**Kick-off: towing-tank model of a diver lock-out submersible**

Our university ship-model basin needs a captive self-propulsion model, scale 1:3, to measure how a five-person submersible resists, steers and drives. We build one a year, in our own workshop with plain machines. The boat's lines are fixed: model length 2.5 m, hull diameter 0.66 m, with sail, sail planes, stern planes, upper fin, lower rudder and ducted three-bladed propeller.

**Testing**
- Fresh water, 2 m/s. Carriage ramps reach 0.2 m/s², an emergency stop 1 m/s².
- Shaft line at least 1.15 m under water.
- Record six-component hull forces, propeller thrust and torque, and the angles of the driven fins.
- Propulsion: 750 W from the carriage's 48 V supply, including full power at standstill.
- Stern planes ±20° and rudder ±25°, moved during a run, full sweep within 1 s. Sail planes at least ±15°, set by hand between runs without opening the hull.
- Carry 10 kg of added instruments.
- Report a leak before it reaches the electrics.

**Carriage**
- Two clamps on a tilting beam take 40 mm square posts, cross-pinned 30 and 90 mm below the top (11 mm holes). The beam sets the angle of attack.
- Clamp spacing is ours to choose but can only be set to ±1 mm. The water may be 10 K colder than the beam.
- Adjustable cross members under the beam take M10 bolts.

**Handling**
- The crane has an adjustable two-leg spreader with M16 eyes. It may lift 750 kg, including any water that comes up with the model. That water must drain within 2 minutes.
- Dry, with its hanging gear and a cradle, the model weighs no more than 130 kg.
- It passes a door 0.8 m wide and 2.2 m high in that state.

---

## What the tank does to the model

At 2 m/s the dynamic pressure is 2,000 Pa. With about 4.5 m² of wetted surface and a drag coefficient of 0.005, drag is 2,000 × 4.5 × 0.005 = 45 N. The lines enclose about 0.6 m³, so a flooded model moves as about 650 kg. A ramp then adds 650 × 0.2 = 130 N, and an emergency stop gives 650 N. Inertia sizes the suspension, and drag sets its resolution.

## Main choices

| Question | Option | At the brief's limits | Result |
|---|---|---|---|
| Inside of the hull | Watertight | 0.6 m³ needs 600 kg to sink; 130 kg is allowed | Rejected |
| | Free-flooding, with small dry housings | 650 kg on the crane | Chosen |
| Suspension | Two fixed feet | 1 mm of clamp error × 80 N/mm = 80 N locked in | Rejected |
| | Fore foot pivots, aft foot pivots and slides | Slide takes up the error | Chosen |
| Posts | Bare 40 × 40 × 3 tube | About 25 N/mm; 250 N moves the foot 10 mm | Rejected |
| | The same tube with two braces | About 160 N/mm; 250 N moves it 1.6 mm | Chosen |

## Hanging it without loading the balance

The struts stand at x 640 and 2,040 from the nose. Each is bolted to a bought six-component transducer inside the hull, so water drag on the strut itself is not measured. Ranges are 250 N for side force and 2 kN for lift. All drag goes to the fore transducer: 175 N with a ramp, up to 305 N if the ramp starts suddenly, and about 303 N of thrust at standstill. A drag range of 250 N would fall 55 N short, so the fore one has 500 N; the aft one has 250 N.

Each transducer's foot swings ±1.1° on two 12 mm trunnions in acetal blocks. The aft blocks are slotted for ±6 mm. An emergency stop uses 650 / 160 = 4.1 mm; clamp error adds 1 mm and 10 K adds 1,400 × 23e-6 × 10 = 0.3 mm. That makes 5.4 mm. Slide friction loads the two gauges in opposite directions and drops out of their sum.

The braces are 20 mm aluminium bars from z 670 above the shaft to a yoke at z 1,360. The yoke's tips must be bolted under a cross member; left free, they stiffen nothing. The 160 N/mm is an estimate to be tested. With it, surge frequency is √(160,000 / 650) / 2π = 2.5 Hz, which the data filter must respect.

## Lifting past the balance

A flooded lift is 6.4 kN, far beyond the transducers. Two M16 sockets at x 555 and 1,780 therefore stand on steel beams across the skeleton's rails. The fore one carries 4.0 kN. At the edge of its column the beam sees 2,000 N × 102 mm / 2,667 mm³ = 77 MPa, which suits 316 with its yield of about 205 MPa. Two stays tie the fore column to the rails against a slanting pull.

Eight 30 mm keel holes give 0.0057 m². At a mean head of 0.3 m, the water leaves in 0.6 / (0.6 × 0.0057 × 2.4) ≈ 73 s.

## Measuring thrust through a seal

Motor, gearhead and dynamometer sit in a sealed tube, 180 mm outside and 480 mm long. The 2.4 N m motor and 3:1 gearhead give a rated 6.8 N m at 1,000 rpm, or 712 W. Without its duct, the propeller's ideal standstill thrust is (2 × 1,000 × 0.04 × 712²)^⅓ = 344 N; at 70% that is 240 N, inside the dynamometer's 400 N.

Torques are stepped: motor peak 20 N m, safety coupling 22 N m, dynamometer 25 N m. A matched bearing pair ahead of the dynamometer takes the thrust. Everything aft of it slides axially, and two universal joints keep bending off it. Seal and stern-bush friction lie between propeller and dynamometer, so they must be tared.

What passes the shaft seals runs through a pocket under the dynamometer to a leak probe. A second probe lies at the bottom of the housing.

## Fins that turn whole

A stern plane shows about 0.04 m². With a force coefficient of 0.6 it carries 2,000 × 0.04 × 0.6 = 48 N. If that acts 27 mm behind the stock, the torque is 1.3 N m. Each driven fin has a 2 N m waterproof servo and 17:51 gears in a dry case, rated 1.8 N m, peak 5.4 N m and 125°/s at the fin. The servo reports its angle. Hard stops stand at ±28°.

The sail planes share one 12 mm stock in a split clamp. A key through a 12 mm hole in the skin slackens it, and a level on a plane gives the angle.

## Skin, skeleton and how each is made

Six frames, two rails and two seam straps are welded into one skeleton and bonded into the lower hull. For a single model, plugs and laser-cut plate avoid hard tooling. Laser cutting and printing may go beyond the workshop's plain machines, so we must ask which it has.

| Pieces | Material | Process | What it asks of the shape |
|---|---|---|---|
| Hull shells | ABS, 4 mm | Formed over plugs | Seams that let each shell leave its plug |
| Frames | Aluminium 6061-T6, 6 mm | Laser-cut | Flat; notched for the straps |
| Seam straps | 6061-T6, 40 × 5 | Bar bent, tapped through the shells | One curve, flat across |
| Struts, lifting frames | Stainless 316 | Sawn, laser-cut, welded | Standard tube and bar |
| Braces, yokes, brackets | 6061-T6 | Sawn, laser-cut, welded | Flat or straight |
| Trunnion blocks, actuator cases | Acetal | Milled | Reachable in few set-ups |
| Housing, tail collar | 6061-T6 | Turned; housing anodised, collar polished | Round |
| Shafts | 316 | Turned or ground | Straight journals |
| Propeller | Brass C360 | Turned hub, milled blades, soldered, nickel-plated | Slots for the blade roots |
| Duct ring | Acrylic | Turned, polished | Round |
| Fins | PETG | Printed, filled, painted | Stand on a flat tip |
| Cradle | Plywood, pine | Routed, sawn | Flat boards, straight battens |

Bought parts include the transducers, dynamometer, motor, gearhead, couplings, servos, bearings, seals and wet-mateable plugs. Stainless fasteners go into aluminium with insulating paste.

## Cables down the struts

Motor power runs in the fore strut, encoder and supply cables in the aft one; each strut also carries its transducer's cable. Cord grips hold them at the strut feet. Six plugs on the housing's fore cap let it come out whole. Clips hold the servo leads along the rails, clear of the shaft.

## Building it and getting back in

1. Level the lower hull in the cradle and bond in the skeleton.
2. Fit actuators and fins, then the tested drive housing, shafts, propeller and ring.
3. Fit feet, transducers, struts and lifting frames; connect the cables.
4. Lower the upper hull over the struts, close the upper fin round the aft one, then add braces and bow panel.

The actuators are the price of this order. To reach them, the bow panel, braces, upper hull, aft strut foot, aft lifting beam and cardan shaft must come off.

## Check against the brief

| Target | Verdict |
|---|---|
| 2.5 m long, 0.66 m diameter | Met: 2,504 and 661 mm |
| Shaft 1.15 m deep | Met: 1.25 m, with the yoke 110 mm above water |
| Force ranges at 2 m/s and 0.2 m/s² | Drag met under way: 175 of 500 N, or 45 + 2 × 130 = 305 N if a sudden start doubles the ramp's load. At standstill 240 N grows with the duct's share to about 0.7 × (4 × 1,000 × 0.04 × 712²)^⅓ = 303 N, to be tested. The fore transducer's drag range of 500 N covers both cases but reads drag more coarsely than 250 N would. The rudder's side force is about 2,000 × 0.05 × 0.6 = 60 of 250 N; lift and moments at the beam's steepest angle have to be worked out |
| Emergency stop | Slide 5.4 of 6 mm if the braking builds up over more than one 0.4 s swing; a sudden stop can double the 4.1 mm and needs 2 × 4.1 + 1.3 = 9.5 mm, which is missed. The slots, and the skin's opening with them, must be lengthened, or the basin must confirm the slower braking. The 650 N goes to the fore transducer's overload stops; these must be rated for a doubled 1,300 N, and they and the yokes are to be tested |
| Clamp fit, ±1 mm, 10 K | Met: 40 mm square, 11 mm holes 30 and 90 mm below the top, and 1 + 0.3 = 1.3 mm of the ±6 mm slide. The yokes are drilled for M10 |
| Recorded quantities | Instruments fitted; calibration to be tested |
| 48 V, 750 W | Motor rating met: 2.4 N m × 314 rad/s = 754 W; heat at standstill to be tested |
| Driven fins ±20° and ±25°, sweep in 1 s | Angles met; 50° in 0.4 s at rated speed, to be tested in flow |
| Sail planes ±15° | Met: ±20° with the hull closed. The key's hole is 0.84 m under water, so the model must first be raised within reach |
| 10 kg of instruments | Rails carry it: 100 N in the longest bay, 426 mm, is 11 N m, or 7 MPa. Brackets are still to be made for each instrument |
| Crane 750 kg, M16 | Estimated 650 kg; proof lift to be tested |
| Drain in 2 minutes | About 73 s, to be tested |
| Dry mass 130 kg | Estimated 101 to 116 kg, or up to 126 kg with the instruments: too close to call before it is weighed |
| Door 0.8 × 2.2 m | Met once the loose cables and their plugs are gathered in: 670 mm over the stern planes, 1,970 mm to the strut tops |
| Leak report | Drive housing: two probes, to be tested. Missed in the three actuators, which have none and rely on waterproof servos. Each case needs a probe at its lowest point, wired to the signal board; room for it, and for more cores in the servo leads and plugs, has to be worked out |

In an emergency stop each brace loads its yoke with about 650 × 1,279 / (2 × 300) = 1.4 kN. If a tip bolt works loose and acts as a pin, a yoke 8 mm thick would see about 113 MPa beside a weld, too much for welded 6061. The yokes are therefore 16 mm thick, which brings the stress down to 113 × (8 / 16)² = 28 MPa, or 56 MPa if a sudden stop doubles the load. The bolts must be tight and the joint proof-loaded.

Weak spots that stay open:
- The shaft is only 1.9 hull diameters deep, so the surface may still affect results; a wave correction has to be worked out.
- The fore strut's lower bracket stands about 145 mm over the sail and disturbs its flow. How far this shifts the measured forces must be established.
- The crane must use its spreader, with both legs within 3° of plumb; the basin has yet to confirm that it sets to 1,225 mm.
- The upper fin's printed blend ends in a blunt edge that needs filler.

## Unwatched actuators

The three actuators in the model that follows must be given their leak probes before its release.

design.py (build123d, millimetres) builds the pieces and their assembly, and ends with product, the parts list, where each made piece names the folder of its shop programs. Its other words: bodies: what moves as one, the first standing still; joins: how the copies of a body hold; joints: a tree, each at 0 in the pose drawn; holds_by: the pair that keeps a setting, or hand, or load; stops: copies that meet at the end of a range; couples: gears, screws, belts and cables; cables: drawn only; order: each copy with the way it comes from, and how far; show: about six seconds of the product at work; carries: the load of its use; yearly: how many are made in a year; spec: the ratings, loads, sizes and flows of such a product; turn: leaves its place by turning; drives: what moves each axis; tools: tool points with their payload; unit: two parts of one bought reducer or screw. Part 1 of 4:

FILE: design.py
"""Towing-tank model of a diver lock-out submersible, with its two struts, in its cradle.

Sizes are in ship coordinates: x aft from the nose, y to starboard, z up from the shaft line.
"""

import math
from functools import cache

from build123d import *


AXIS_Z = 470  # shaft line above the floor

# Skin: two bodies of revolution and a blend. Each profile is a chain of tangent arcs: (radius, slope at its aft end)
HULL = [(345, 65), (265, 25), (400, 10), (1330, 2.5), (6700, -2), (5330, -8), (8700, -10.5), (3000, -15), (1580, -27)]
SAIL = [(95, 58), (225, 28), (660, 8), (1370, -8), (2500, -16), (810, -35)]
SAIL_X, SAIL_Z, BLEND = 172, 250, 50
WALL = 4
TAIL_X = 2400  # the shells end on the tail collar
BOW_X, BOW_Z = 320, 235  # seams of the bow panel
SEAM = 0.4
BOND = 0.2  # glue line: epoxy; solvent cement between shells; elastic polyurethane between skin and skeleton, which the screws back up
# The shells are the straps' jig: clamped on the welded skeleton at the basin's temperature, they guide the drill, and each screw goes in from midships outward
SEAM_STATIONS = [16, 110, 240, *range(360, 1801, 120), *range(2070, 2291, 110)]
SEAM_ROW = 15  # screws from the seam
SEAM_HOLE, SEAM_HEAD = 4.5, 9  # ISO 10642 M4
STRAP_W, STRAP_T = 40, 5  # butt strap behind the seam
STRAP_KNOTS = [2, 10, 26, 48, 76, 110, 150, 200, 250, 320, 400, 500, 690, 930, 1170, 1410, 1650, 1885, 2010, 2125, 2230, 2320]
TAB_L, TAB_W = 40, 20  # butt tabs behind the seams of the bow panel and the sail's nose
UPRIGHT_TABS, LEVEL_TABS = (60, 172), (135, 230, 295)  # z on the upright seam, x on the level one
NOSE_TABS = (135, 275)  # x on the middle seam of the sail's nose: on the hull, on the sail
DRAINS, DRAIN_D = (420, 600, 730, 820, 1000, 1180, 1500, 1830), 30  # the shell floods and drains through the keel, and vents round the struts

# Fins: sections as (share of the chord, share of the half thickness)
FOIL = [(0, 0), (0.0125, 0.316), (0.05, 0.592), (0.15, 0.891), (0.3, 1), (0.5, 0.882), (0.7, 0.611), (0.9, 0.25), (1, 0.05)]  # NACA four-digit
FAIRING = [(0, 0), (0.0125, 0.25), (0.05, 0.46), (0.15, 0.73), (0.3, 0.92), (0.52, 1), (0.7, 0.85), (0.9, 0.33), (1, 0.035)]
FIN_ROOT, FIN_TIP = 110, 335  # from the shaft line; the root is cut to the hull
FIN_CHORDS, FIN_THICK, UPPER_FIN_THICK = (345, 286), (36, 30), (58, 56)  # at root and tip
FIN_BLEND = 8  # of the upper fin into the back
CHEEK_SCREW_D, CHEEK_HOLE, CHEEK_PILOT, CHEEK_SUNK = 3, 3.2, 2.4, 0.5  # the upper fin's starboard cheek is bonded and screwed on round the strut
LEADING_SCREWS, TRAILING_SCREWS = (34, (228, 315), 30), (42, range(172, 308, 45), 20)  # from the edge, heights, length
BLEND_EDGE, BLEND_W = 0.8, 4  # this blend and the root pads end in blunt edges, which are faired with filler
PLANE_LEAD, RUDDER_LEAD, UPPER_FIN_LEAD = 1822, 1902, 1892  # leading edges
ROOT_GAP = 2.5  # lets a fin turn on the tapering tail
PLANE_RANGE, RUDDER_RANGE, SAIL_RANGE = 20, 25, 20
SAIL_PLANE_LEAD, SAIL_PLANE_Z, SAIL_STOCK_X = 590, 340, 690
SAIL_PLANE_ROOT, SAIL_PLANE_TIP, SAIL_PLANE_CHORDS, SAIL_PLANE_THICK = 217.2, 320, (270, 258), (32, 30)
PAD_SPAN, PAD_CHORDS, PAD_THICK = (170, 216), (215, 190), (40, 32)
STOCK_D, STOCK_PLAY, STOCK_FLAT, LEAD_IN = 12, 0.05, 1.5, 0.5  # cold-drawn bar
STOCK_FROM, STOCK_TO, STOCK_FLAT_FROM = 121, 300, 245  # from the middle line
STOCK_HOLE, SAIL_HOLE = 16, 20  # where the stocks pass the skin
PAD_SPIGOT_FROM = 178  # each root pad is located by a spigot through the skin, and the clamp's seat on that spigot

# Clamp and scale of the sail planes. Between runs a key through the skin slackens the clamp, and a level on a plane gives its angle
CLAMP_Y, CLAMP_T, CLAMP_W, CLAMP_UP, CLAMP_JAW, CLAMP_SLIT = 150, 12, 76, 40, 14, 2.4
CLAMP_MOUNTS, CLAMP_SCREW_X, KEY_HOLE = [(-28, 22), (28, 22)], 15, 12
TICKS, TICK_R, TICK_W, TICK_DEEP = range(-20, 21, 5), (33, 37), 1, 0.3
POINTER_HUB, POINTER_W, POINTER_L, POINTER_T, POINTER_GAP = 25, 10, 32, 12, 0.2
STOP_R, STOP_D = 28, 8.5  # the heads of two M5 screws end the pointer's swing
CROSS_PIN_D = 4  # ISO 8752 spring pins, here and in the drives

# Skeleton, welded on a mandrel through the bores of the saddle, drive and tail frames, then anodised
FRAME_T, RING_DEEP, LIMBER_R = 6, 40, 10
CUT_PLAY, COVER_GAP = 0.4, 1  # of what passes a frame; under the upper hull
FORE_FRAME_X, MID_FRAME_X, SADDLE_FRAME_X, DRIVE_FRAME_X, FIN_FRAME_X, TAIL_FRAME_X = 520, 880, 1300, 1726, 1939, 2125
RAIL_FROM, RAIL_Y, RAIL_TOP, RAIL_W, RAIL_T = 480, 100, 70, 40, 4  # angle 40 x 40 x 4
BENCH_Z = RAIL_TOP - RAIL_T
BOLT_Y = RAIL_Y + 22  # line of the bolts in a rail
RAIL_SLOT = 20  # round-ended, for a rail's leg and the leads that run along it
FORE_BEAM_Z, MID_BEAM_Z, FORE_BEAM_R = -100, -40, 60  # lower edges of the cross beams that take the crane's pull, and the fore one's sweep into its ring
BALLAST, BALLAST_Z, BALLAST_BOLT_Y = (220, 80, 15), -255, 60
FOAM, FOAM_AT, FOAM_Y = (300, 90, 90), (1100, 1500), 150

# Nylon P-clips hold the servo leads taut along the rails' inner faces, and the encoder and supply cables on the aft lifting beam, clear of the shaft
CLIP_W, CLIP_T, CLIP_BEND, CLIP_GAP, CLIP_HOLE, CLIP_REACH = 10, 1.2, 1, 0.2, 4.4, 8
LEAD_D, CLIP_Z = 4, 48  # the rudder's lead runs over the clips' screws, and the planes' leads under them
PLANE_CLIPS, RUDDER_CLIPS, RUDDER_LOW_CLIP = (1215, 1370, 1530, 1690, 1765), (1230, 1385, 1545, 1705, 1795, 1970), 2060
BEAM_CLIPS = {"encoder": (5, -48), "supply": (7, 34)}  # the cable's diameter, and its y

# Lifting sockets for the crane's M16 eyes. They carry the flooded model, 6.4 kN, by its rails and not through the transducers
# Lift only by the crane's spreader, set to the sockets' spacing and held over the struts' tops, with both legs within 3 degrees of plumb
LIFTS_X, LIFT_BEAM = (555, 1780), (40, 2 * (RAIL_Y + RAIL_W), 20)
LIFT_D, LIFT_HOLE, LIFT_SUNK, LIFT_PILOT = 35, 40, 1.5, (9.9, 6)
LIFT_THREAD, LIFT_TAPPED, BLANK_L = 16, 30, 12
LIFT_WASHER = (8.4, 24, 2)  # ISO 7093 M8, under the rails' flanges
# The fore post stands on a column of the struts' tube, which two stays tie to the rails at the mid frame
FORE_POST_L, COLUMN_HEAD, COLUMN_HEAD_X, COLUMN_VENT = 70, (76, 70, 10), 12, 5
COLUMN_STAY_D, COLUMN_STAY_TOP, COLUMN_STAY_X = 12, (36, 23), 824
STAY_FOOT, STAY_BOLT_X = (56, 30, 8), 850

# Struts. The carriage's clamps take their upper ends, with the shaft half a hull's length under water; its tilting beam sets the angle of attack
STRUTS_X, STRUT_W, STRUT_WALL, STRUT_R = (640, 2040), 40, 3, 5
STRUT_TOP, STRUT_PINS, STRUT_PIN_D = 1500, (30, 90), 11
STRUT_WAYS, STRUT_WAY_R = ((64, 52), (64, 45)), 9  # openings in the skin, which a strut clears over its whole swing and slide
# Two braces make a tripod of each strut; the tips of their yoke bolt under a cross member of the tilting beam. They go on after the upper hull
BRACE_D, BRACE_FOOT, BRACE_TOP = 20, (52, 22), (300, 250)  # its ends, aft and outboard of the strut's axis
BRACKETS_Z, BRACKET, BRACKET_SCREWS = (670, 1360), (60, 80, 10), (24, 48)  # angle 60 x 60 x 10: its top, its sizes, its screws from the top
BRACE_PAD, BRACE_WASHER = (50, 25, 10), (8.4, 16, 1.6)  # welded to the strut, and small enough to pass the skin's opening; ISO 7089 M8
YOKE_W, YOKE_T, YOKE_TIP = 32, 16, 30
EDGE_BREAK = 0.5  # on the yokes and the struts' tops, where hands and cables meet them

# Balance: each strut stands on a transducer, whose foot swings on trunnions until it meets the rails. The aft trunnions also slide
# The carriage's ramps are 0.2 m/s2 at most, which keeps drag and inertia in the fore transducer's range; its overload stops take an emergency stop
FOOT_L, FOOT_W, FOOT_T, FOOT_R, FOOT_GAP, FOOT_BOLT_X = 104, 216, 20, 2, 1, 32
TRUNNION_D, TRUNNION_L, TRUNNION_SUNK, TRUNNION_PLAY, SLIDE = 12, 45, 22, 0.1, 6
TRUNNION_SEAT = TRUNNION_D - 0.03  # reamed; the m6 pin is 0.02 to 0.05 tight
EYE_DEEP, EYE_DRAIN = 24, 5  # the blocks' eyes are blind, and shut the pins in
PIVOT_BLOCK, PIVOT_END_PLAY, PIVOT_UP = (86, 30, 24), 0.5, FOOT_GAP + FOOT_T / 2
FOOT_Z, SWING = RAIL_TOP + FOOT_GAP, round(math.degrees(FOOT_GAP / (FOOT_L / 2)), 1)
GAUGE_H, GAUGE_BOLTS, GAUGE_DOWEL, STRUT_PLATE_T = 36, 80, 6, 10  # force transducer: on each face four M10 on an 80 square, and two dowels
DOWEL_SLOT_L, DOWEL_SLOT_DEEP, DOWEL_SLOT_DRAIN = 8, 7, 5  # one dowel locates in a reamed hole; the other only clocks, in a slot that points at the first
STRUT_FOOT_Z = FOOT_Z + FOOT_T + GAUGE_H + STRUT_PLATE_T
STRUT_PORT_Z, STRUT_PORT_D, GROMMET = 21, 24, (20, 28, 0.5)  # way out for the cables; bore, flange and barb of its grommet
GRIP, GRIP_X, GRIP_SCREW_Y, GRIP_SEAT, GRIP_INSERT = (30, 59, STRUT_PORT_Z), 41, 20, 5, 25  # cord grip: half of a DIN 3015-1 clamp, size 4
GRIP_BORES = (15, 11)  # 1 under the bundles of the fore and the aft strut

# Drive housing
TUBE_D, TUBE_BORE, TUBE_SEAT, TUBE_L = 180, 168, 169, 480
CAP_FLANGE, CAP_SPIGOT, CAP_FLOOR, CAP_RECESS, CAP_PLAY = 6, 33, 16, 150, 0.2
TUBE_AFT = DRIVE_FRAME_X - CAP_FLANGE
TUBE_FORE = TUBE_AFT - TUBE_L
CORD, GROOVE_W, GROOVE_D, GROOVES = 3, 3.7, 164.3, (18, 26)  # the cord is squeezed by 22% and fills 81% of its groove
MOUTH_D, MOUTH_L = 170.5, 12  # lets the O-rings pass the screw holes untouched
CAP_SCREW_Z, DIAGONALS, SQUARES = 8, (45, 135, 225, 315), (0, 90, 180, 270)
BOSS_D, BOSS_TOP, MOUNT_R = 50, 22, 40
SEAL_D, SEAL_W = 35, 7  # DIN 3760 A 20 x 35 x 7, two, with waterproof grease between them
WEEP_R, WEEP_D, WEEP_DEEP = 44, 32, 4  # leads what passes the seals out under the dynamometer, to a leak probe
PROBE, PROBE_ANGLE = (14, 6, 16), 258
BAND_X, BAND_W, BAND_T, BAND_SLOPE = 1325, 25, 2, 12  # holds the tube down in its saddle
# Every lead is unplugged outside the fore cap, at a wet-mateable socket: its angle from starboard, and its thread
SOCKET_CIRCLE_R = 58
SOCKETS = {"port plane": (127, 12), "supply": (94, 12), "starboard plane": (61, 12), "rudder": (28, 12), "encoder": (160, 12), "motor": (325, 20)}
CONNECTORS = {12: (7, 17, 20, 42), 20: (8, 30, 26, 64)}  # by thread: its length, the body across, lengths of socket and plug

# Propeller line, from the aft cap forward
SHAFT_D, SHAFT_PLAY = 20, 0.04
FLOOR_X = TUBE_AFT - CAP_FLOOR
DYNO_L, DYNO_D, DYNO_BOLT_R, DYNO_PILOT = 100, 84, 50, 72
FLANGE_D, FLANGE_T, FLANGE_BOLT_R, FLANGE_PILOT = 56, 8, 21, 2.5
DYNO_AFT, DYNO_FORE = FLOOR_X - 23, FLOOR_X - 113  # faces of its rotor, which has no bearings of its own
THRUST_BEARING = (20, 47, 14)  # 7204 B, a pair set back to back: it carries the rotor and the output shaft overhung; its nut, set with thread lock, closes it to its ground-in preload
BEARING_AFT = DYNO_FORE - 21
BEARING_FORE = BEARING_AFT - 2 * THRUST_BEARING[2]
BULKHEAD_T, CARRIER_BOSS, CARRIER_LIP, CARRIER_EYE = 10, 72, 4, 40
CARRIER_X = BEARING_FORE - CARRIER_LIP
RETAINER_T, RETAINER_R, RETAINER_GAP = 4, 30, 0.6  # the pair stands proud of its seat, so the retainer clamps its outer rings
ROD_R, ROD_ANGLES, WINDOW_ANGLES = 65, (30, 150, 270), (90, 210, 330)
WINDOW_R, WINDOW_D = 62, 14
GEARHEAD_X, GEARHEAD_L, GEARHEAD_PILOT, GEARHEAD_BOLT_R, GEARHEAD_RATIO = CARRIER_X - 75, 80, 60, 35, 3
# Two spigoted tubes line up cap, carrier and bulkhead, and take the motor's heat to the cap and the housing's wall: outside, bore, length
STACK_D, STEP, REGISTER_PLAY, LONG_SEAT = TUBE_BORE - 0.6, 3, 0.06, 142
SPACERS = {"long": (CAP_RECESS - REGISTER_PLAY, 140, FLOOR_X - CARRIER_X - BULKHEAD_T + STEP), "short": (STACK_D, 155, CARRIER_X - GEARHEAD_X - BULKHEAD_T + 2 * STEP)}
MOTOR_X, MOTOR_L, MOTOR_W, MOTOR_PILOT, MOTOR_BOLT_R = GEARHEAD_X - GEARHEAD_L, 120, 80, 70, 45  # flange 80 square
MOTOR_PLUG_X, POWER_OUTLET, ENCODER_OUTLET = MOTOR_X - 80, (-56, -15), (-56, 18)
STUB_D, STUB_X = 16, BEARING_FORE - 38  # fore end of the thrust shaft
BELLOWS_X, BELLOWS_L, HUB_SCREW = GEARHEAD_X + 11, 53, (14.5, 6, 7)  # the coupling lets go at 22 N m, under the dynamometer's range; place of a clamp hub's screw
CARDANS_X, CARDAN_D, CARDAN_L, CARDAN_SUNK = (1747, 2011), 42, 82, 24  # two universal joints keep side load and bending off the dynamometer
CARDAN_PIN_D, CARDAN_PIN_L, CARDAN_PIN_Z = 6, 40, 15  # an ISO 8752 pin in each hub carries torque and thrust; it is set with a screw press, never a hammer
TRAY_Z, TRAY_L, TRAY_W, TRAY_T, TRAY_LIP, TRAY_SCREWS = 42, 184, 88, 3, 19, [(-24, 55), (24, 55)]
BOARD, BOARD_X, BOARD_HOLES, STANDOFF_L = (150, 80, 1.6), GEARHEAD_X - 104, (142, 72), 8
BOARD_Z = TRAY_Z + STANDOFF_L
FORE_SOCKETS, AFT_SOCKETS = (-24.5, -7, 10.5, 24.5), (0, 18, -18)  # y of port servo, supply, starboard servo, rudder servo; dynamometer, two leak probes
STERN_TUBE_X, STERN_TUBE_END, STERN_TUBE_D, STERN_TUBE_BORE = TAIL_FRAME_X - 4, 2446, 30, 22
WATERWAY_D, WATERWAY_Z = 5, 30  # an upright hole through both walls floods, vents and drains the tube between its bushes
STERN_BUSH_PLAY = 0.14  # off the tail shaft, as the bushes swell in water; the stop collar shuts in the fore bush, the hub the aft one
STERN_BUSH, SAIL_BUSH = (20, 23, 21.5, 30, 1.5), (12, 14, 15, 20, 1)  # bore, outside, length, flange, its thickness
STOP_COLLAR_D, STOP_COLLAR_L, STOP_COLLAR_GAP, DIMPLE = 32, 14, 2, (6.2, 2)  # DIN 705 A 20, screwed into a dimple; it stands off the fore bush, so that thrust is still measured
STOP_COLLAR_X = STERN_TUBE_X - STERN_BUSH[4] - STOP_COLLAR_GAP - STOP_COLLAR_L / 2

# Tail cone, propeller and ring
COLLAR_PLUG, COLLAR_END, COLLAR_END_R = 25, 2448, 34.5
HUB_X, HUB_L, HUB_R, SPINNER_L = 2450, 29, (33.5, 19.5), 25
SEAT_D, SPINNER_THREAD, KEY = 16, 10, (20, 5, 3, 2.3)  # DIN 6885 A 5 x 5 x 20: length, width, depth in shaft and hub
TOMMY_D, TOMMY_DEEP, TOMMY_Z, TOMMY_ANGLES = 5, 7, 8, (40, 220)  # holes in the cap for a tommy bar
BLADES, BLADE_X, PITCH, RAKE = 3, 2464, 220, 9
TONGUE_FLOOR, TONGUE_PLAY = 12, 0.1  # each blade's root runs on into a slot milled at its pitch angle, and is set with tin-silver solder
BLADE = [(27.5, 26, 8, 8), (31, 28.5, 8, 6), (36, 36, 7.6, 2.8), (42, 43, 7, 1.3), (49, 47, 6.3, 0.8), (58, 50, 5.6, 0.7), (70, 55, 4.8, 0.6), (82, 58, 4.1, 0.6), (93, 57, 3.5, 0.6), (102, 53, 3, 0.6), (108, 48, 2.7, 0.6), (111, 43, 2.5, 0.6), (113, 37, 2.4, 0.6)]  # radius, chord, thickness, thickness of the edges
BLADE_LIE, ROOT_LIE = 30, 45  # pitch angles: the mean, and at the root
ROOT_R, CONE_R = 35, 49  # twist and rake begin at the first; out to the second the sections lean with the hub's cone
RING_X, RING_L, RING_BORE = 2456, 46, 233
STAY_D, STAY_X, STAY_FROM, STAY_TO, STAY_SWEEP, STAY_THREAD = 6, 2433, 28, 123, 19, 10  # four, of cold-drawn rod

# Fin actuator, dry inside, with greased gears and a plugged port for its leak test: z runs out along the stock from the joint face of its case, x toward its frame
CASE_FRONT, CASE_BACK, CASE_W, CASE_R, BASE_H, COVER_H = 39, 85, 80, 6, 31, 43
CASE_AT = 55  # joint face from the shaft line
ROOM_R, ROOM_BACK, ROOM_H = 28.5, 46, 27
CASE_CORD, CASE_GROOVE_R, CASE_GROOVE_W, CASE_GROOVE_DEEP = 2.5, 32.5, 3.4, 1.9
CASE_SCREWS = [(x, y) for x in (CASE_FRONT - 8, 8 - CASE_BACK) for y in (8 - CASE_W / 2, CASE_W / 2 - 8)]
CASE_MOUNT, CASE_MOUNT_Z, CASE_GLAND_Z, FILL_X, CASE_SINK = 15, -16, -19, -55, 6
MODULE, PINION_Z, WHEEL_Z, BACKLASH = 1, 17, 51, 0.12
SERVO_X = -MODULE * (PINION_Z + WHEEL_Z) / 2
SERVO, SERVO_NEAR, SERVO_UP, SERVO_DOWN, SERVO_EARS, SERVO_HOLES = (40.4, 20), 10.1, 10, 26.7, 54.5, (49.5, 10)
SERVO_MID = SERVO_NEAR - SERVO[0] / 2
SERVO_POCKET, SERVO_POCKET_DEEP = (41, 23, 3.2), 28.5
LEAD_NOTCH_D, LEAD_NOTCH_X = 6, 19.7  # the servo's lead runs under it, from one notch to the other
SPLINE_D, SPLINE_ROOT, SPLINE_TEETH, SPLINE_PLAY, SPLINE_FROM, SPLINE_TO = 5.9, 5.3, 25, 0.04, 11.6, 15.4  # the standard servo's 25T spline
TEETH_FROM, TEETH_TO, WHEEL_PIN_Z, WHEEL_PIN_L = 12.5, 22.5, 6, 30
DOWEL_D, DOWEL_L, DOWEL_SUNK, COVER_DOWELS = 5, 24, 14, [(22, 34), (-68, -34)]  # they line up the bearing in the cover with that in the base
FIN_STOP, FIN_STOP_R = 28, 17  # the wheel's pin meets two more dowels; the fin's zero lies midway between them
FIN_BEARING, FIN_SEAL = (12, 21, 5), (12, 22, 7)  # 6801; DIN 3760 A 12 x 22 x 7
FIN_SEAT, RELIEF_D = FIN_BEARING[1] - 0.05, 17
SLEEVE_D, SLEEVE_L, SLEEVE_SCREW, NOTCH_L, NOTCH_DEEP = 26, 38, 10, 8, 1
SHAFT_TOP = STOCK_FROM - 1 - CASE_AT
BLOCK_AT, BLOCK_T, BLOCK_W, BLOCK_BACK, BLOCK_BORE = 160, 16, 50, 14, STOCK_D + 0.15  # outer bearing of a stock, wetted
PLANE_X, RUDDER_X = FIN_FRAME_X - CASE_FRONT, FIN_FRAME_X + FRAME_T + CASE_FRONT

# Cradle; its starboard side is the mirror image of the port side
CRADLE_X, CRADLE_Y, CRADLE_H = (500, 1715), 310, 335  # over the boards, to the outside of the posts
PLY, PLY_INSET, PLY_HEIGHTS, CUSHION, CUSHION_END = 15, 7, (290, CRADLE_H), 14, 285
POST_L, POST_W, POST_BEVEL = 45, 36, (31, 53)
SLAT_W, SLAT_T, SLAT_LET_IN, SLATS_Z = 70, 18, 10, (70, 220)
SLAT_SCREWS = [(-8, -18), (8, 18)]
PLY_SCREWS_Z, WOOD_HOLE, WOOD_HEAD, WOOD_PILOT = (22, 145, 258), 4.2, 8, 2.5
PLY_SCREW_IN, WOOD_SCREW_D, WOOD_SCREW_L = 21, 4, 40
SILL, SILL_SCREWS_Y = (2 * (CRADLE_Y - POST_W), 30, POST_W), (-240, 0, 240)  # takes the screws along a board's foot, from behind

LOW = (Align.CENTER, Align.CENTER, Align.MIN)
HIGH = (Align.CENTER, Align.CENTER, Align.MAX)
CLEARANCE = {3: 3.4, 4: 4.5, 5: 5.5, 6: 6.6, 8: 9, 10: 11}
THREAD_PITCH = {3: 0.5, 4: 0.7, 5: 0.8, 6: 1, 8: 1.25, 10: 1.5, 12: 1.5, 16: 2, 20: 1.5}  # M12 and M20 are threads of glands and sockets
TAP_DRILL = {d: round(d - pitch + 0.01, 1) for d, pitch in THREAD_PITCH.items()}


def polar(r, angle):
    return r * math.cos(math.radians(angle)), r * math.sin(math.radians(angle))


def facing(at, way, x_dir=None):
    """A place whose z axis points along way."""
    return Plane(origin=at, x_dir=x_dir, z_dir=way).location


def radial(r, angle, z):
    return facing((*polar(r, angle), z), (*polar(1, angle), 0))


def drilled(holes):
    """Holes as (place, diameter, depth), with "tap", "ream" or "flat" where so made. Each runs down the z axis of its place."""
    cuts = []
    for place, d, depth, *how in holes:
        steps = [(d, depth), (TAP_DRILL[d], depth + 2 * THREAD_PITCH[d])] if how == ["tap"] else [(d, depth), (d - 0.2, depth + 1)] if how == ["ream"] else [(d, depth)]
        cuts += [place * Solid.make_cylinder(across / 2, deep + 3, Plane.XY.offset(-deep)) for across, deep in steps]
        if how == ["ream"]:  # the drill's point
            cuts.append(place * Solid.make_cone(0, d / 2 - 0.1, 0.3 * (d - 0.2), Plane.XY.offset(-depth - 1 - 0.3 * (d - 0.2))))
    return cuts


def circle_of(r, angles, z, way=1):
    return [facing((*polar(r, a), z), (0, 0, way)) for a in angles]


def sunk(places, d, head, depth):
    """Countersunk holes."""
    side = [(0, 1), (head / 2 + 1, 1), (d / 2, (d - head) / 2), (d / 2, -depth), (0, -depth)]
    hole = Solid.revolve(Face(Wire.make_polygon([(r, 0, z) for r, z in side])), 360, Axis.Z).transform_geometry(Matrix())
    return [place * hole for place in places]


def corners(points):
    """Points (r, z, c) with their corners broken: c is a chamfer, -c a radius. An arc ends in (r, z, centre r, centre z)."""
    out = []
    for k, (r, z, *c) in enumerate(points):
        if not c:
            out.append((r, z))
            continue
        here = Vector(r, z)
        back, on = ((Vector(*points[k + i][:2]) - here).normalized() for i in (-1, 1))
        half = math.acos(back.dot(on)) / 2
        leg = c[0] if c[0] > 0 else -c[0] / math.tan(half)
        a, b, centre = here + back * leg, here + on * leg, here + (back + on).normalized() * (leg / math.cos(half))
        out += [(a.X, a.Y), (b.X, b.Y) if c[0] > 0 else (b.X, b.Y, centre.X, centre.Y)]
    return out


def outline(points):
    """The closed face through such points."""
    spots, edges = corners(points), []
    for p, q in zip(spots, spots[1:] + spots[:1]):
        a, b = Vector(*p[:2]), Vector(*q[:2])
        if len(q) == 4:
            centre = Vector(*q[2:])
            edges.append(Edge.make_three_point_arc(a, centre + ((a + b) / 2 - centre).normalized() * (a - centre).length, b))
        elif (b - a).length > 1e-6:
            edges.append(Edge.make_line(a, b))
    return Face(Wire(edges))


def half_section(outside, inside=None):
    """Of a turned piece about z. Both lists rise in z, and begin and end on the end faces."""
    inside = inside or [(0, outside[0][1]), (0, outside[-1][1])]
    middle = ((outside[0][0] + inside[0][0]) / 2, outside[0][1])
    return Plane.XZ * outline([middle, *outside, *inside[::-1], middle])


# ---------------------------------------------------------------- skin


def arcs(sail=False):
    """Each arc of a profile: its centre, its radius, and the slopes at its two ends."""
    here, slope = Vector(SAIL_X if sail else 0, 0), 90
    for r, end in SAIL if sail else HULL:
        centre = here - Vector(*polar(r, slope + 90))
        yield centre, r, slope, end
        here, slope = centre + Vector(*polar(r, end + 90)), end


def hull_at(x, inset=0, sail=False):
    """Radius of the hull at x, inset from its outside, and its slope."""
    for centre, r, _, end in arcs(sail):
        if x <= centre.X + polar(r - inset, end + 90)[0]:
            up = math.sqrt((r - inset) ** 2 - (x - centre.X) ** 2)
            return centre.Y + up, (centre.X - x) / up


def skin(x, z, side):
    """The place on the hull at x and z, facing out, with its x axis level."""
    r, slope = hull_at(x)
    y = side * math.sqrt(r * r - z * z)
    out = Vector(-slope * r, y, z)
    return facing((x, y, z), out, out.cross(Vector(0, 0, side)))


@cache
def spun(sail=False, inset=0):
    curve = [Edge.make_three_point_arc(*(centre + Vector(*polar(r - inset, t + 90)) for t in (a, (a + b) / 2, b))) for centre, r, a, b in arcs(sail)]
    nose, end = curve[0] @ 0, curve[-1] @ 1
    side = Wire([*curve, Edge.make_line(end, (end.X, 0)), Edge.make_line((end.X, 0), nose)])
    return Pos(0, 0, SAIL_Z if sail else 0) * Solid.revolve(Face(side), 360, Axis.X).rotate(Axis.X, -90)


@cache
def hull_form(inset=0):
    """Hull and sail as one solid."""
    both = spun(False, inset).fuse(spun(True, inset))
    return both.fillet(BLEND + inset, [e for e in both.edges() if e.geom_type == GeomType.BSPLINE])


def room(x0, x1, z0, z1):
    return Solid.make_box(x1 - x0, 1000, z1 - z0, Plane((x0, -500, z0)))


def seam_screws(row, stations=SEAM_STATIONS):
    return [skin(x, row * SEAM_ROW, side) for side in (1, -1) for x in stations]


def crest(x, sail=False):
    """The place on top of the hull or the sail at x, facing out, with its x axis to starboard."""
    r, slope = hull_at(x, sail=sail)
    return facing((x, 0, r + (SAIL_Z if sail else 0)), (-slope, 0, 1), (0, 1, 0))


@cache
def tab_seats():
    """Each tab's place on the skin, its x axis across the seam toward the bow panel or to starboard, and the hollow of the skin over its length."""
    upright = [(skin(BOW_X, z, side) * Rot(0, 0, 180), 0.3) for side in (1, -1) for z in UPRIGHT_TABS]
    level = [(skin(x, BOW_Z, side) * Rot(0, 0, 90 * side), 0.85) for side in (1, -1) for x in LEVEL_TABS]
    middle = [(crest(x, sail), hollow) for x, sail, hollow in zip(NOSE_TABS, (False, True), (0.8, 1.5))]
    return {"upright": upright, "level": level, "middle": middle}


def tab_screws(way, *seams):
    return [seat * Pos(way * SEAM_ROW, 0, -hollow / 2) for seam in seams for seat, hollow in tab_seats()[seam]]


def stock_ports():
    return [(skin(PLANE_X, 0, side), STOCK_HOLE, 2 * WALL) for side in (1, -1)]


def keel(x):
    r, slope = hull_at(x)
    return facing((x, 0, -r), (-slope, 0, -1))


def sail_ports():
    """Holes for the two root pads, and for the key to the clamp."""
    out = math.sqrt(hull_at(SAIL_STOCK_X, sail=True)[0] ** 2 - (SAIL_PLANE_Z - SAIL_Z) ** 2)
    x, y = SAIL_STOCK_X - CLAMP_SCREW_X, CLAMP_Y - CLAMP_T / 2
    over = SAIL_Z + math.sqrt(hull_at(x, sail=True)[0] ** 2 - y * y)
    return [*((sail_stock(side) * Pos(0, 0, out + 6), SAIL_HOLE, 18, "flat") for side in (1, -1)), (Pos(x, y, over + 7), KEY_HOLE, 21, "flat")]


def tops(stations):
    """Heights of the skin at a station on the sail and at one on the back."""
    return [crest(x, sail).position.Z for x, sail in zip(stations, (True, False))]


def shell_holes(name):
    """Of one shell: the places of its screws, and its plain holes."""
    fore, aft = [x for x in SEAM_STATIONS if x < BOW_X], [x for x in SEAM_STATIONS if x > BOW_X]
    if name == "lower":
        return seam_screws(-1), [*stock_ports(), (keel(RUDDER_X), STOCK_HOLE, 2 * WALL), *((keel(x), DRAIN_D, 2 * WALL, "flat") for x in DRAINS)]
    if name == "upper":
        lifts = [(Pos(x, 0, z + 5), LIFT_HOLE, 16, "flat") for x, z in zip(LIFTS_X, tops(LIFTS_X))]
        return seam_screws(1, aft) + tab_screws(-1, "upright"), [*stock_ports(), *sail_ports(), *lifts]
    if name == "bow":
        return seam_screws(1, fore) + tab_screws(1, "upright", "level"), []
    side = 1 if name == "starboard nose" else -1
    return [screw for screw in tab_screws(-1, "level") if side * screw.position.Y > 0] + tab_screws(side, "middle"), []


def make_lower_hull():
    screws, holes = shell_holes("lower")
    with BuildPart() as hull:
        add(spun() & room(-10, TAIL_X, -500, -SEAM / 2))
        add(spun(False, WALL), mode=Mode.SUBTRACT)
        add(sunk(screws, SEAM_HOLE, SEAM_HEAD, 2 * WALL) + drilled(holes), mode=Mode.SUBTRACT)
    return hull.part


def make_upper_hull():
    screws, holes = shell_holes("upper")
    with BuildPart() as hull:
        add(hull_form() & room(BOW_X + SEAM / 2, TAIL_X, SEAM / 2, 500))
        add(hull_form(WALL), mode=Mode.SUBTRACT)
        with BuildSketch(Plane.XY.offset(STRUT_FOOT_Z)):
            for x, way in zip(STRUTS_X, STRUT_WAYS):
                with Locations((x, 0)):
                    RectangleRounded(*way, STRUT_WAY_R)
        extrude(amount=400, mode=Mode.SUBTRACT)
        add(sunk(screws, SEAM_HOLE, SEAM_HEAD, 2 * WALL) + drilled(holes), mode=Mode.SUBTRACT)
    return hull.part


def make_bow_panel():
    with BuildPart() as panel:
        add(spun() & room(-10, BOW_X - SEAM / 2, SEAM / 2, BOW_Z - SEAM / 2))
        add(spun(False, WALL), mode=Mode.SUBTRACT)
        add(sunk(shell_holes("bow")[0], SEAM_HOLE, SEAM_HEAD, 2 * WALL), mode=Mode.SUBTRACT)
    return panel.part


def make_sail_nose(side=1):
    # Formed apart and bonded to the upper hull, which is too long for the router to notch
    screws = shell_holes("starboard nose" if side > 0 else "port nose")[0]
    with BuildPart() as nose:
        add(hull_form() & room(-10, BOW_X + SEAM / 2 - 0.16, BOW_Z + SEAM / 2, 500))
        add(hull_form(WALL), mode=Mode.SUBTRACT)
        split(bisect_by=Plane((0, side * SEAM / 2, 0), z_dir=(0, side, 0)))
        add(sunk(screws, SEAM_HOLE, SEAM_HEAD, 2 * WALL), mode=Mode.SUBTRACT)
    return nose.part


def make_port_sail_nose():
    return make_sail_nose(-1)


def strap_line(x, inward):
    """Point and heading of the seam strap, whose edges lie against the inside of the skin."""
    r, slope = hull_at(x + WALL, WALL)
    y = math.sqrt(r * r - STRAP_W ** 2 / 4)
    way = Vector(y, r * slope).normalized()
    return Vector(x + WALL, y) + way.cross(Vector(0, 0, BOND + inward)), way


@cache
def strap_path():
    """The strap's middle line: one rolled arc between each two knots."""
    knots, path = [strap_line(x, STRAP_T / 2) for x in STRAP_KNOTS], []
    for (a, u), (b, v) in zip(knots, knots[1:]):
        corner = a + u * ((b - a).cross(v).Z / u.cross(v).Z)
        leg = min((corner - a).length, (b - corner).length) - 0.1
        path.append((corner.X, corner.Y, -leg / math.tan(math.acos(u.dot(v)) / 2)))
    return [tuple(knots[0][0])[:2], *path, tuple(knots[-1][0])[:2]]


def bent_bar(path, t):
    """The side view of a flat bar along a middle line of points (x, y, -radius)."""
    sides = []
    for way in (1, -1):
        side = []
        for k, (x, y, *r) in enumerate(path):
            here = Vector(x, y)
            u = (here - Vector(*path[k - 1][:2])).normalized() if k else (Vector(*path[1][:2]) - here).normalized()
            v = (Vector(*path[k + 1][:2]) - here).normalized() if r else u
            p = here + (u + v).cross(Vector(0, 0, way * t / 2 / (1 + u.dot(v))))
            side.append((p.X, p.Y, *(q - way * math.copysign(t / 2, u.cross(v).Z) for q in r)))
        sides += side[::way]
    return outline(sides)


def strap_holes():
    return [(skin(x, row * SEAM_ROW, 1) * Pos(0, 0, -WALL), 4, STRAP_T + 3, "tap") for x in SEAM_STATIONS for row in (1, -1)] + [(facing((PLANE_X, hull_at(PLANE_X, WALL)[0], 0), (0, 1, 0)), STOCK_HOLE, 2 * STRAP_T)]


def make_seam_strap():
    with BuildPart() as strap:
        extrude(bent_bar(strap_path(), STRAP_T), STRAP_W / 2, both=True)
        add(drilled(strap_holes()), mode=Mode.SUBTRACT)
    return strap.part


def make_seam_tab():
    with BuildPart() as tab:
        with BuildSketch():
            RectangleRounded(TAB_L, TAB_W, 3)
            with GridLocations(2 * SEAM_ROW, 0, 2, 1):
                Circle(2, mode=Mode.SUBTRACT)
        extrude(amount=STRAP_T)
    return tab.part


# ---------------------------------------------------------------- fins: x aft from the stock, z along the span


def foil(lead, chord, thick, z, table=FOIL):
    side = [Vector(lead + s * chord, h * thick / 2, z) for s, h in table]
    run = [math.sqrt(s) for s, _ in table]
    curve = Edge.make_spline([Vector(p.X, -p.Y, z) for p in side[:0:-1]] + side, parameters=[-s for s in run[:0:-1]] + run)
    return Face(Wire([curve, Edge.make_line(curve @ 1, curve @ 0)]))


def stock_socket(flat):
    """The bonded seat of a stock, with its flat toward x = flat."""
    r = STOCK_D / 2 + BOND
    with BuildPart(mode=Mode.PRIVATE) as socket:
        Cylinder(r, STOCK_TO + 1, align=LOW)
        with Locations((flat * (STOCK_D / 2 - STOCK_FLAT + STOCK_PLAY + 5), 0, STOCK_FLAT_FROM + 1)):
            Box(10, 20, STOCK_TO, align=LOW, mode=Mode.SUBTRACT)
    return socket.part


def moving_fin(lead, stock_x, flat):
    socket = stock_socket(flat)
    with BuildPart() as fin:
        loft([foil(lead - stock_x, c, t, z) for c, t, z in zip(FIN_CHORDS, FIN_THICK, (FIN_ROOT, FIN_TIP))])
        add(Pos(-stock_x, 0, 0) * spun(False, -ROOT_GAP), mode=Mode.SUBTRACT)
        add(socket, mode=Mode.SUBTRACT)
    return fin.part


def make_stern_plane():
    return moving_fin(PLANE_LEAD, PLANE_X, -1)


def make_rudder():
    return moving_fin(RUDDER_LEAD, RUDDER_X, 1)


@cache
def cheek_screws(trailing):
    """Along one edge of the upper fin, just under its starboard face."""
    inset, heights, _ = TRAILING_SCREWS if trailing else LEADING_SCREWS
    lead, places = UPPER_FIN_LEAD - STRUTS_X[1], []
    for z in heights:
        chord, thick = (root + (tip - root) * (z - FIN_ROOT) / (FIN_TIP - FIN_ROOT) for root, tip in (FIN_CHORDS, UPPER_FIN_THICK))
        x = lead + (chord - inset if trailing else inset)
        half = (foil(lead, chord, thick, z, FAIRING) & Edge.make_line((x, 0, z), (x, thick, z))).edge().length
        places.append(facing((x, round(half - CHEEK_SUNK, 1), z), (0, 1, 0)))
    return places


CHEEK_SINKS, CHEEK_SINK_D = [place * Pos(0, 0, 2) for place in cheek_screws(False) + cheek_screws(True)], 2 * (CHEEK_SCREW_D + 2)
CHEEK_PILOTS = [(place * Pos(0, 0, -place.position.Y), CHEEK_PILOT, row[2] - place.position.Y) for trailing, row in ((False, LEADING_SCREWS), (True, TRAILING_SCREWS)) for place in cheek_screws(trailing)]


@cache
def upper_fin_form():
    x = STRUTS_X[1]
    sections = [foil(UPPER_FIN_LEAD - x, c, t, z, FAIRING) for c, t, z in zip(FIN_CHORDS, UPPER_FIN_THICK, (FIN_ROOT, FIN_TIP))]
    with BuildPart() as fin:
        loft(sections)
        add(Pos(-x, 0, 0) * spun(False, -BLEND_EDGE))
        fillet([e for e in fin.edges().filter_by(GeomType.BSPLINE) if e.bounding_box().max.Z < FIN_TIP - 1], FIN_BLEND)
        loft([Face(section.outer_wire().offset_2d(BLEND_W)) for section in sections], mode=Mode.INTERSECT)
        add(Pos(-x, 0, 0) * spun(False, -BOND), mode=Mode.SUBTRACT)
        with BuildSketch():
            RectangleRounded(*STRUT_WAYS[1], STRUT_WAY_R)
        extrude(amount=FIN_TIP, mode=Mode.SUBTRACT)
    return fin.part


def make_upper_fin():
    whole = upper_fin_form()
    with BuildPart() as fin:
        add(whole)
        split(bisect_by=Plane.XZ)
        add(drilled(CHEEK_PILOTS), mode=Mode.SUBTRACT)
    return fin.part


def make_upper_fin_cheek():
    whole = upper_fin_form()
    with BuildPart() as cheek:
        add(whole)
        split(bisect_by=Plane.XZ, keep=Keep.BOTTOM)
        add(sunk(CHEEK_SINKS, CHEEK_HOLE, CHEEK_SINK_D, UPPER_FIN_THICK[0] / 2), mode=Mode.SUBTRACT)
    return cheek.part


def make_sail_plane():
    socket = stock_socket(-1)
    with BuildPart() as plane:
        loft([foil(SAIL_PLANE_LEAD - SAIL_STOCK_X, c, t, z) for c, t, z in zip(SAIL_PLANE_CHORDS, SAIL_PLANE_THICK, (SAIL_PLANE_ROOT, SAIL_PLANE_TIP))])
        add(socket, mode=Mode.SUBTRACT)
    return plane.part


def sail_stock(side):
    return facing((SAIL_STOCK_X, 0, SAIL_PLANE_Z), (0, side, 0), (1, 0, 0))


def make_root_pad(side=1):
    # Pads and seat cure with the stock through them, and the planes on a level board
    with BuildPart() as pad:
        loft([foil(SAIL_PLANE_LEAD - SAIL_STOCK_X + PAD_CHORDS[1] - c, c, t, z) for c, t, z in zip(PAD_CHORDS, PAD_THICK, PAD_SPAN)])
        add(sail_stock(1).inverse() * spun(True, -BOND), mode=Mode.SUBTRACT)
        chamfer(pad.edges().sort_by(SortBy.LENGTH)[-1], BLEND_EDGE)
        with Locations((0, 0, PAD_SPIGOT_FROM)):
            Cylinder((SAIL_HOLE - BOND) / 2, PAD_SPAN[1] - PAD_SPIGOT_FROM, align=LOW)
        chamfer(pad.edges().sort_by(Axis.Z)[0], LEAD_IN)
        Cylinder(SAIL_BUSH[1] / 2, PAD_SPAN[1], align=LOW, mode=Mode.SUBTRACT)
        if side < 0:
            mirror(about=Plane.XZ, mode=Mode.REPLACE)
    return pad.part


def make_port_root_pad():
    return make_root_pad(-1)


CLAMP = facing((SAIL_STOCK_X, CLAMP_Y, SAIL_PLANE_Z), (0, -1, 0), (-1, 0, 0))  # x forward, y down, z inboard
INSERT_D, INSERT_L = 6, 8  # heat-set insert M5
UNDERSIDE = facing((0, 0, 0), (0, 0, -1))


def make_clamp_seat():
    with BuildPart() as seat:
        with BuildSketch():
            with Locations((0, (CLAMP_UP - CLAMP_JAW) / 2)):
                RectangleRounded(CLAMP_W, CLAMP_UP + CLAMP_JAW, 5)
            Circle((SAIL_HOLE + BOND) / 2, mode=Mode.SUBTRACT)
        extrude(amount=-70)
        add(CLAMP.inverse() * spun(True, WALL + BOND), mode=Mode.INTERSECT)
        with Locations(*CLAMP_MOUNTS):
            Cylinder(INSERT_D / 2, INSERT_L + 4, align=HIGH, mode=Mode.SUBTRACT)
    return seat.part


CLAMP_EDGE = [(0, CLAMP_UP), (-CLAMP_W / 2, CLAMP_UP, -5), (-CLAMP_W / 2, 10, -5), (-10, 10, -5), (-10, -CLAMP_JAW, -6), (24, -CLAMP_JAW, -2), (24, 10, -5), (CLAMP_W / 2, 10, -5), (CLAMP_W / 2, CLAMP_UP, -5), (0, CLAMP_UP)]
CLAMP_SCREW = facing((CLAMP_SCREW_X, -CLAMP_JAW, CLAMP_T / 2), (0, -1, 0))
CLAMP_HOLES = [(CLAMP_SCREW, CLEARANCE[6], CLAMP_JAW), (CLAMP_SCREW, 6, CLAMP_JAW + 12.5, "tap")]
STOPS = [polar(STOP_R, 90 + s * (SAIL_RANGE + 0.2 + math.degrees(math.asin((POINTER_W + STOP_D) / 2 / STOP_R)))) for s in (-1, 1)]


def make_sail_clamp():
    with BuildPart() as clamp:
        extrude(outline(CLAMP_EDGE), CLAMP_T, dir=(0, 0, 1))
        with BuildSketch():
            Circle(STOCK_D / 2)
            Rectangle(25, CLAMP_SLIT, align=(Align.MIN, Align.CENTER))
            with Locations(*CLAMP_MOUNTS):
                Circle(CLEARANCE[5] / 2)
            with Locations(*STOPS):
                Circle(2.5)
        extrude(amount=CLAMP_T, mode=Mode.SUBTRACT)
        with BuildSketch(Plane.XY.offset(CLAMP_T)):
            for angle in TICKS:
                SlotCenterPoint(polar(sum(TICK_R) / 2, 90 + angle), polar(TICK_R[1], 90 + angle), TICK_W)
        extrude(amount=-TICK_DEEP, mode=Mode.SUBTRACT)
        add(drilled(CLAMP_HOLES) + sunk([UNDERSIDE], STOCK_D, STOCK_D + 2 * LEAD_IN, 1), mode=Mode.SUBTRACT)
    return clamp.part


def rod(d, z0, z1, c=0.5):
    return [(d / 2, z0, c), (d / 2, z1, c)]


def flat_cut(z0, z1, deep):
    """Takes a flat off the -x side of a stock."""
    return Solid.make_box(5, 20, z1 - z0, Plane((deep - STOCK_D / 2 - 5, -10, z0)))


FIN_STOCK = rod(STOCK_D - STOCK_PLAY, STOCK_FROM, STOCK_TO, 0.8)
SAIL_STOCK = rod(STOCK_D - STOCK_PLAY, -STOCK_TO, STOCK_TO, LEAD_IN)
SLEEVE_AT = STOCK_FROM - 0.5
FIN_STOCK_FLATS = [(SLEEVE_AT + SLEEVE_SCREW - NOTCH_L / 2, SLEEVE_AT + SLEEVE_SCREW + NOTCH_L / 2, NOTCH_DEEP), (STOCK_FLAT_FROM, STOCK_TO + 1, STOCK_FLAT)]
SAIL_STOCK_FLATS = [(-STOCK_TO - 1, -STOCK_FLAT_FROM, STOCK_FLAT), FIN_STOCK_FLATS[1]]
SAIL_STOCK_HOLES = [(radial(STOCK_D / 2, 0, CLAMP_Y - CLAMP_T - POINTER_GAP - POINTER_T / 2), CROSS_PIN_D, STOCK_D + 1)]
POINTER_HOLES = [(radial(POINTER_HUB / 2, 0, POINTER_T / 2), CROSS_PIN_D, POINTER_HUB + 1)]


def pointer_outline():
    half = POINTER_W / 2
    with BuildSketch(mode=Mode.PRIVATE) as edge:
        Circle(POINTER_HUB / 2)
        Polygon((half, 0), (half, STOP_R), (0.5, POINTER_L), (-0.5, POINTER_L), (-half, STOP_R), (-half, 0), align=None)
    return edge.sketch


def make_pointer():
    with BuildPart() as pointer:
        extrude(pointer_outline(), POINTER_T, dir=(0, 0, 1))
        Cylinder(STOCK_D / 2, POINTER_T, align=LOW, mode=Mode.SUBTRACT)
        add(drilled(POINTER_HOLES) + sunk([UNDERSIDE], STOCK_D, STOCK_D + 2 * LEAD_IN, 1), mode=Mode.SUBTRACT)
    return pointer.part


def make_fin_stock():
    with BuildPart() as stock:
        revolve(half_section(FIN_STOCK), Axis.Z)
        add([flat_cut(*flat) for flat in FIN_STOCK_FLATS], mode=Mode.SUBTRACT)
    return stock.part


def make_sail_stock():
    with BuildPart() as stock:
        revolve(half_section(SAIL_STOCK), Axis.Z)
        add([flat_cut(*flat) for flat in SAIL_STOCK_FLATS], mode=Mode.SUBTRACT)
        add(drilled(SAIL_STOCK_HOLES), mode=Mode.SUBTRACT)
    return stock.part


# ---------------------------------------------------------------- skeleton: a frame's x is to starboard, its y is up


def frame_r(x):
    return min(hull_at(x + k, WALL)[0] for k in (0, FRAME_T)) - 0.05

def frame_disc(x):
    """The outline, notched for the seam straps, for water at the keel and, behind the sail, for air at the top."""
    r = frame_r(x)
    notch = min(strap_line(x - WALL + k, STRAP_T)[0].Y for k in (0, FRAME_T + 1.5)) - 0.1
    with BuildSketch(mode=Mode.PRIVATE) as disc:
        Circle(r)
        Rectangle(1000, 500, align=(Align.CENTER, Align.MAX), mode=Mode.INTERSECT)
        Circle(r - COVER_GAP)
        with Locations(*[(s * (notch + 20), CUT_PLAY / 2 - 0.05) for s in (1, -1)]):
            Rectangle(40, STRAP_W + CUT_PLAY, mode=Mode.SUBTRACT)
        with Locations((0, -r), *([(0, r - COVER_GAP)] if x > SADDLE_FRAME_X else [])):
            Circle(LIMBER_R, mode=Mode.SUBTRACT)
    return disc.sketch


def frame_plate(x, ring, floor=None, keel_floor=None, holes=(), saddle=False, sweep_r=10):
    """A ring with a cross beam that carries the rails. floor: the beam's lower edge; keel_floor: the top of the plate across the keel."""
    r, disc = frame_r(x), frame_disc(x)
    with BuildSketch(mode=Mode.PRIVATE) as plate:
        with BuildSketch(mode=Mode.PRIVATE) as window:
            Circle(r + 1 if saddle else r - ring)
            with Locations((0, BENCH_Z)):
                Rectangle(1000, 500, align=(Align.CENTER, Align.MIN), mode=Mode.INTERSECT)
        add(disc)
        add(window.sketch, mode=Mode.SUBTRACT)
        if floor is not None:
            with BuildSketch(mode=Mode.SUBTRACT) as bilge:
                Circle(r - ring)
                with Locations((0, floor)):
                    Rectangle(1000, floor - (keel_floor or -r), align=(Align.CENTER, Align.MAX), mode=Mode.INTERSECT)
                fillet(bilge.vertices(), sweep_r)
        for side in (1, -1):
            y = side * (RAIL_Y + RAIL_T + (CUT_PLAY - RAIL_SLOT) / 2)
            with Locations((y, RAIL_TOP - RAIL_W)):
                Circle(RAIL_SLOT / 2, mode=Mode.SUBTRACT)
                Rectangle(RAIL_SLOT, RAIL_W, align=(Align.CENTER, Align.MIN), mode=Mode.SUBTRACT)
        if saddle:
            with Locations((0, CUT_PLAY - 0.05)):
                Circle(TUBE_D / 2 + CUT_PLAY, mode=Mode.SUBTRACT)
                Rectangle(TUBE_D + 2 * CUT_PLAY, 100, align=(Align.CENTER, Align.MIN), mode=Mode.SUBTRACT)
        for y, z, d in holes:
            with Locations((y, z)):
                Circle(d / 2, mode=Mode.SUBTRACT)
    return plate.sketch


def plate(sketch, t):
    with BuildPart() as part:
        extrude(sketch, t, dir=(0, 0, 1))
    return part.part


def make_fore_frame():
    return plate(frame_plate(FORE_FRAME_X, RING_DEEP, FORE_BEAM_Z, sweep_r=FORE_BEAM_R), FRAME_T)


def make_mid_frame():
    return plate(frame_plate(MID_FRAME_X, RING_DEEP, MID_BEAM_Z, BALLAST_Z + BALLAST[1] / 2, [(s * BALLAST_BOLT_Y, BALLAST_Z, CLEARANCE[8]) for s in (1, -1)]), FRAME_T)


def make_saddle_frame():
    return plate(frame_plate(SADDLE_FRAME_X, RING_DEEP, -125, holes=[(s * 190, -35, 110) for s in (1, -1)], saddle=True), FRAME_T)


def make_drive_frame():
    mounts = [(*polar(MOUNT_R, a), CLEARANCE[6]) for a in DIAGONALS]
    return plate(frame_plate(DRIVE_FRAME_X, 35, -85, holes=[(0, 0, BOSS_D + CUT_PLAY), *mounts, *((s * 150, -25, 80) for s in (1, -1))]), FRAME_T)


def fin_mounts():
    """Screws of the three actuators and stock bearings in their frame, as (y, z)."""
    return [(s * r, k * CASE_MOUNT) if s else (k * CASE_MOUNT, -r) for r in (CASE_AT + CASE_MOUNT_Z, BLOCK_AT + BLOCK_T / 2) for s in (-1, 1, 0) for k in (1, -1)]


def make_fin_frame():
    # The cardan shaft drops into a slot
    web = frame_plate(FIN_FRAME_X, 28, holes=[*((*p, CLEARANCE[6]) for p in fin_mounts()), *((s * 98, -98, 76) for s in (1, -1))])
    with BuildPart() as frame:
        with BuildSketch():
            add(web)
            SlotCenterPoint((0, BENCH_Z / 2), (0, 0), SHAFT_D + 10, mode=Mode.SUBTRACT)
        extrude(amount=FRAME_T, dir=(0, 0, 1))
    return frame.part


def make_tail_frame():
    disc = frame_disc(TAIL_FRAME_X)
    with BuildPart() as frame:
        with BuildSketch():
            add(disc)
            Circle((STERN_TUBE_D + CUT_PLAY) / 2, mode=Mode.SUBTRACT)
            with PolarLocations(90, 3, 90):
                Circle(45, mode=Mode.SUBTRACT)
        extrude(amount=FRAME_T)
    return frame.part


RAIL_HOLES = [*((x + k * FOOT_BOLT_X, CLEARANCE[8]) for x in STRUTS_X for k in (-1, 1)), *((x, CLEARANCE[8]) for x in (*LIFTS_X, STAY_BOLT_X)), (BAND_X, CLEARANCE[6])]


def rail_clips(side):
    """Tapped holes for the clips, from the rail's heel; the x axis of each points away from its lead."""
    stations = [(x, 1) for x in PLANE_CLIPS] + ([*((x, -1) for x in RUDDER_CLIPS), (RUDDER_LOW_CLIP, 1)] if side > 0 else [])
    return [(facing((x, 0, CLIP_Z - RAIL_TOP), (0, -side, 0), (0, 0, way)), 4, RAIL_T + 2, "tap") for x, way in stations]


def make_rail(side=1):
    # The heel of the angle is the x axis
    with BuildPart() as rail:
        with BuildSketch(Plane.YZ.offset(RAIL_FROM)):
            Rectangle(RAIL_W, RAIL_T, align=(Align.MIN, Align.MAX))
            Rectangle(RAIL_T, RAIL_W, align=(Align.MIN, Align.MAX))
        extrude(amount=TAIL_FRAME_X - RAIL_FROM)
        for x, d in RAIL_HOLES:
            with Locations((x, BOLT_Y - RAIL_Y)):
                Hole(d / 2, RAIL_T)
        if side < 0:
            mirror(about=Plane.XZ, mode=Mode.REPLACE)
        add(drilled(rail_clips(side)), mode=Mode.SUBTRACT)
    return rail.part


def make_port_rail():
    return make_rail(-1)


GAUGE_HOLES = [(i * GAUGE_BOLTS / 2, k * GAUGE_BOLTS / 2) for i in (1, -1) for k in (1, -1)]
GAUGE_DOWELS = [(0, s * GAUGE_BOLTS / 2) for s in (1, -1)]
LOCATING_DOWEL, CLOCKING_DOWEL = GAUGE_DOWELS
GRIP_HOLES = [(GRIP_X, s * GRIP_SCREW_Y) for s in (1, -1)]
TRUNNION_HOLES = [(facing((0, s * FOOT_W / 2, FOOT_T / 2), (0, s, 0)), TRUNNION_SEAT, TRUNNION_SUNK, "ream") for s in (1, -1)]
FOOT_DRILLED = [*((Pos(*spot, FOOT_T), CLEARANCE[10], FOOT_T + 1) for spot in GAUGE_HOLES), (Pos(*LOCATING_DOWEL, FOOT_T), GAUGE_DOWEL, FOOT_T + 1, "ream"), (Pos(*CLOCKING_DOWEL, FOOT_T), DOWEL_SLOT_DRAIN, FOOT_T + 1)]


def make_strut_foot():
    with BuildPart() as foot:
        with BuildSketch():
            RectangleRounded(FOOT_L, FOOT_W, FOOT_R)
        extrude(amount=FOOT_T)
        with BuildSketch(Plane.XY.offset(FOOT_T)):
            with Locations(CLOCKING_DOWEL):
                SlotOverall(DOWEL_SLOT_L, GAUGE_DOWEL, rotation=90)
        extrude(amount=-DOWEL_SLOT_DEEP, mode=Mode.SUBTRACT)
        add(drilled(FOOT_DRILLED + TRUNNION_HOLES), mode=Mode.SUBTRACT)
    return foot.part


PIVOT_Y = (FOOT_W + PIVOT_BLOCK[1]) / 2 + PIVOT_END_PLAY
PIVOT_BOLTS = [(Pos(s * FOOT_BOLT_X, BOLT_Y - PIVOT_Y, PIVOT_BLOCK[2]), CLEARANCE[8], PIVOT_BLOCK[2] + 1) for s in (1, -1)]


def make_pivot_block(slide=0):
    bore = TRUNNION_D + TRUNNION_PLAY
    with BuildPart() as block:
        Box(*PIVOT_BLOCK, align=LOW)
        with BuildSketch(Plane.XZ.offset(PIVOT_BLOCK[1] / 2)):
            with Locations((0, PIVOT_UP)):
                SlotOverall(bore + 2 * slide, bore) if slide else Circle(bore / 2)
        extrude(amount=-EYE_DEEP, mode=Mode.SUBTRACT)
        with Locations((0, 0, PIVOT_UP)):
            Cylinder(EYE_DRAIN / 2, PIVOT_BLOCK[1], rotation=(90, 0, 0), mode=Mode.SUBTRACT)
        add(drilled(PIVOT_BOLTS), mode=Mode.SUBTRACT)
    return block.part


def make_slide_block():
    return make_pivot_block(SLIDE)


BEAM_HOLES = [(Pos(0, y, LIFT_BEAM[2]), d, LIFT_BEAM[2] + 1) for y, d in ((BOLT_Y, CLEARANCE[8]), (-BOLT_Y, CLEARANCE[8]), (0, round(LIFT_PILOT[0])))]
LIFT_FOOT_Z = RAIL_TOP + LIFT_BEAM[2]
BEAM_TAPS = [(facing((0, y + math.copysign(d / 2 + CLIP_REACH, y), LIFT_BEAM[2]), (0, 0, 1), (0, y, 0)), 4, 8, "tap") for d, y in BEAM_CLIPS.values()]
LIFTS_TOP = [round(z - LIFT_SUNK) for z in tops(LIFTS_X)]
LIFTS_L = [FORE_POST_L, LIFTS_TOP[1] - LIFT_FOOT_Z]
COLUMN_TOP = LIFTS_TOP[0] - FORE_POST_L - COLUMN_HEAD[2]
COLUMN_L = COLUMN_TOP - LIFT_FOOT_Z
COLUMN_HOLES = [(radial(STRUT_W / 2, 180, COLUMN_L - 3 * COLUMN_VENT), COLUMN_VENT, STRUT_WALL + 1)]
COLUMN_STAY_ENDS = (Vector(COLUMN_STAY_X, BOLT_Y, RAIL_TOP + STAY_FOOT[2]), Vector(LIFTS_X[0] + COLUMN_STAY_TOP[0], COLUMN_STAY_TOP[1], COLUMN_TOP))
STAY_FOOT_HOLES = [(Pos((STAY_BOLT_X - COLUMN_STAY_X) / 2, 0, STAY_FOOT[2]), CLEARANCE[8], STAY_FOOT[2] + 1)]


def make_lifting_beam():
    with BuildPart() as beam:
        Box(*LIFT_BEAM, align=LOW)
        add(drilled(BEAM_HOLES + BEAM_TAPS), mode=Mode.SUBTRACT)
    return beam.part


def lifting_post(end):
    """Its outside, and its tapped hole."""
    d, deep = LIFT_PILOT
    return [(d / 2, -deep, 0.5), (d / 2, 0), *rod(LIFT_D, 0, LIFTS_L[end], 1)], [(Pos(0, 0, LIFTS_L[end]), LIFT_THREAD, LIFT_TAPPED, "tap")]


def make_fore_lifting_post(end=0):
    outside, holes = lifting_post(end)
    return turned(outside, None, holes)


def make_aft_lifting_post():
    return make_fore_lifting_post(1)
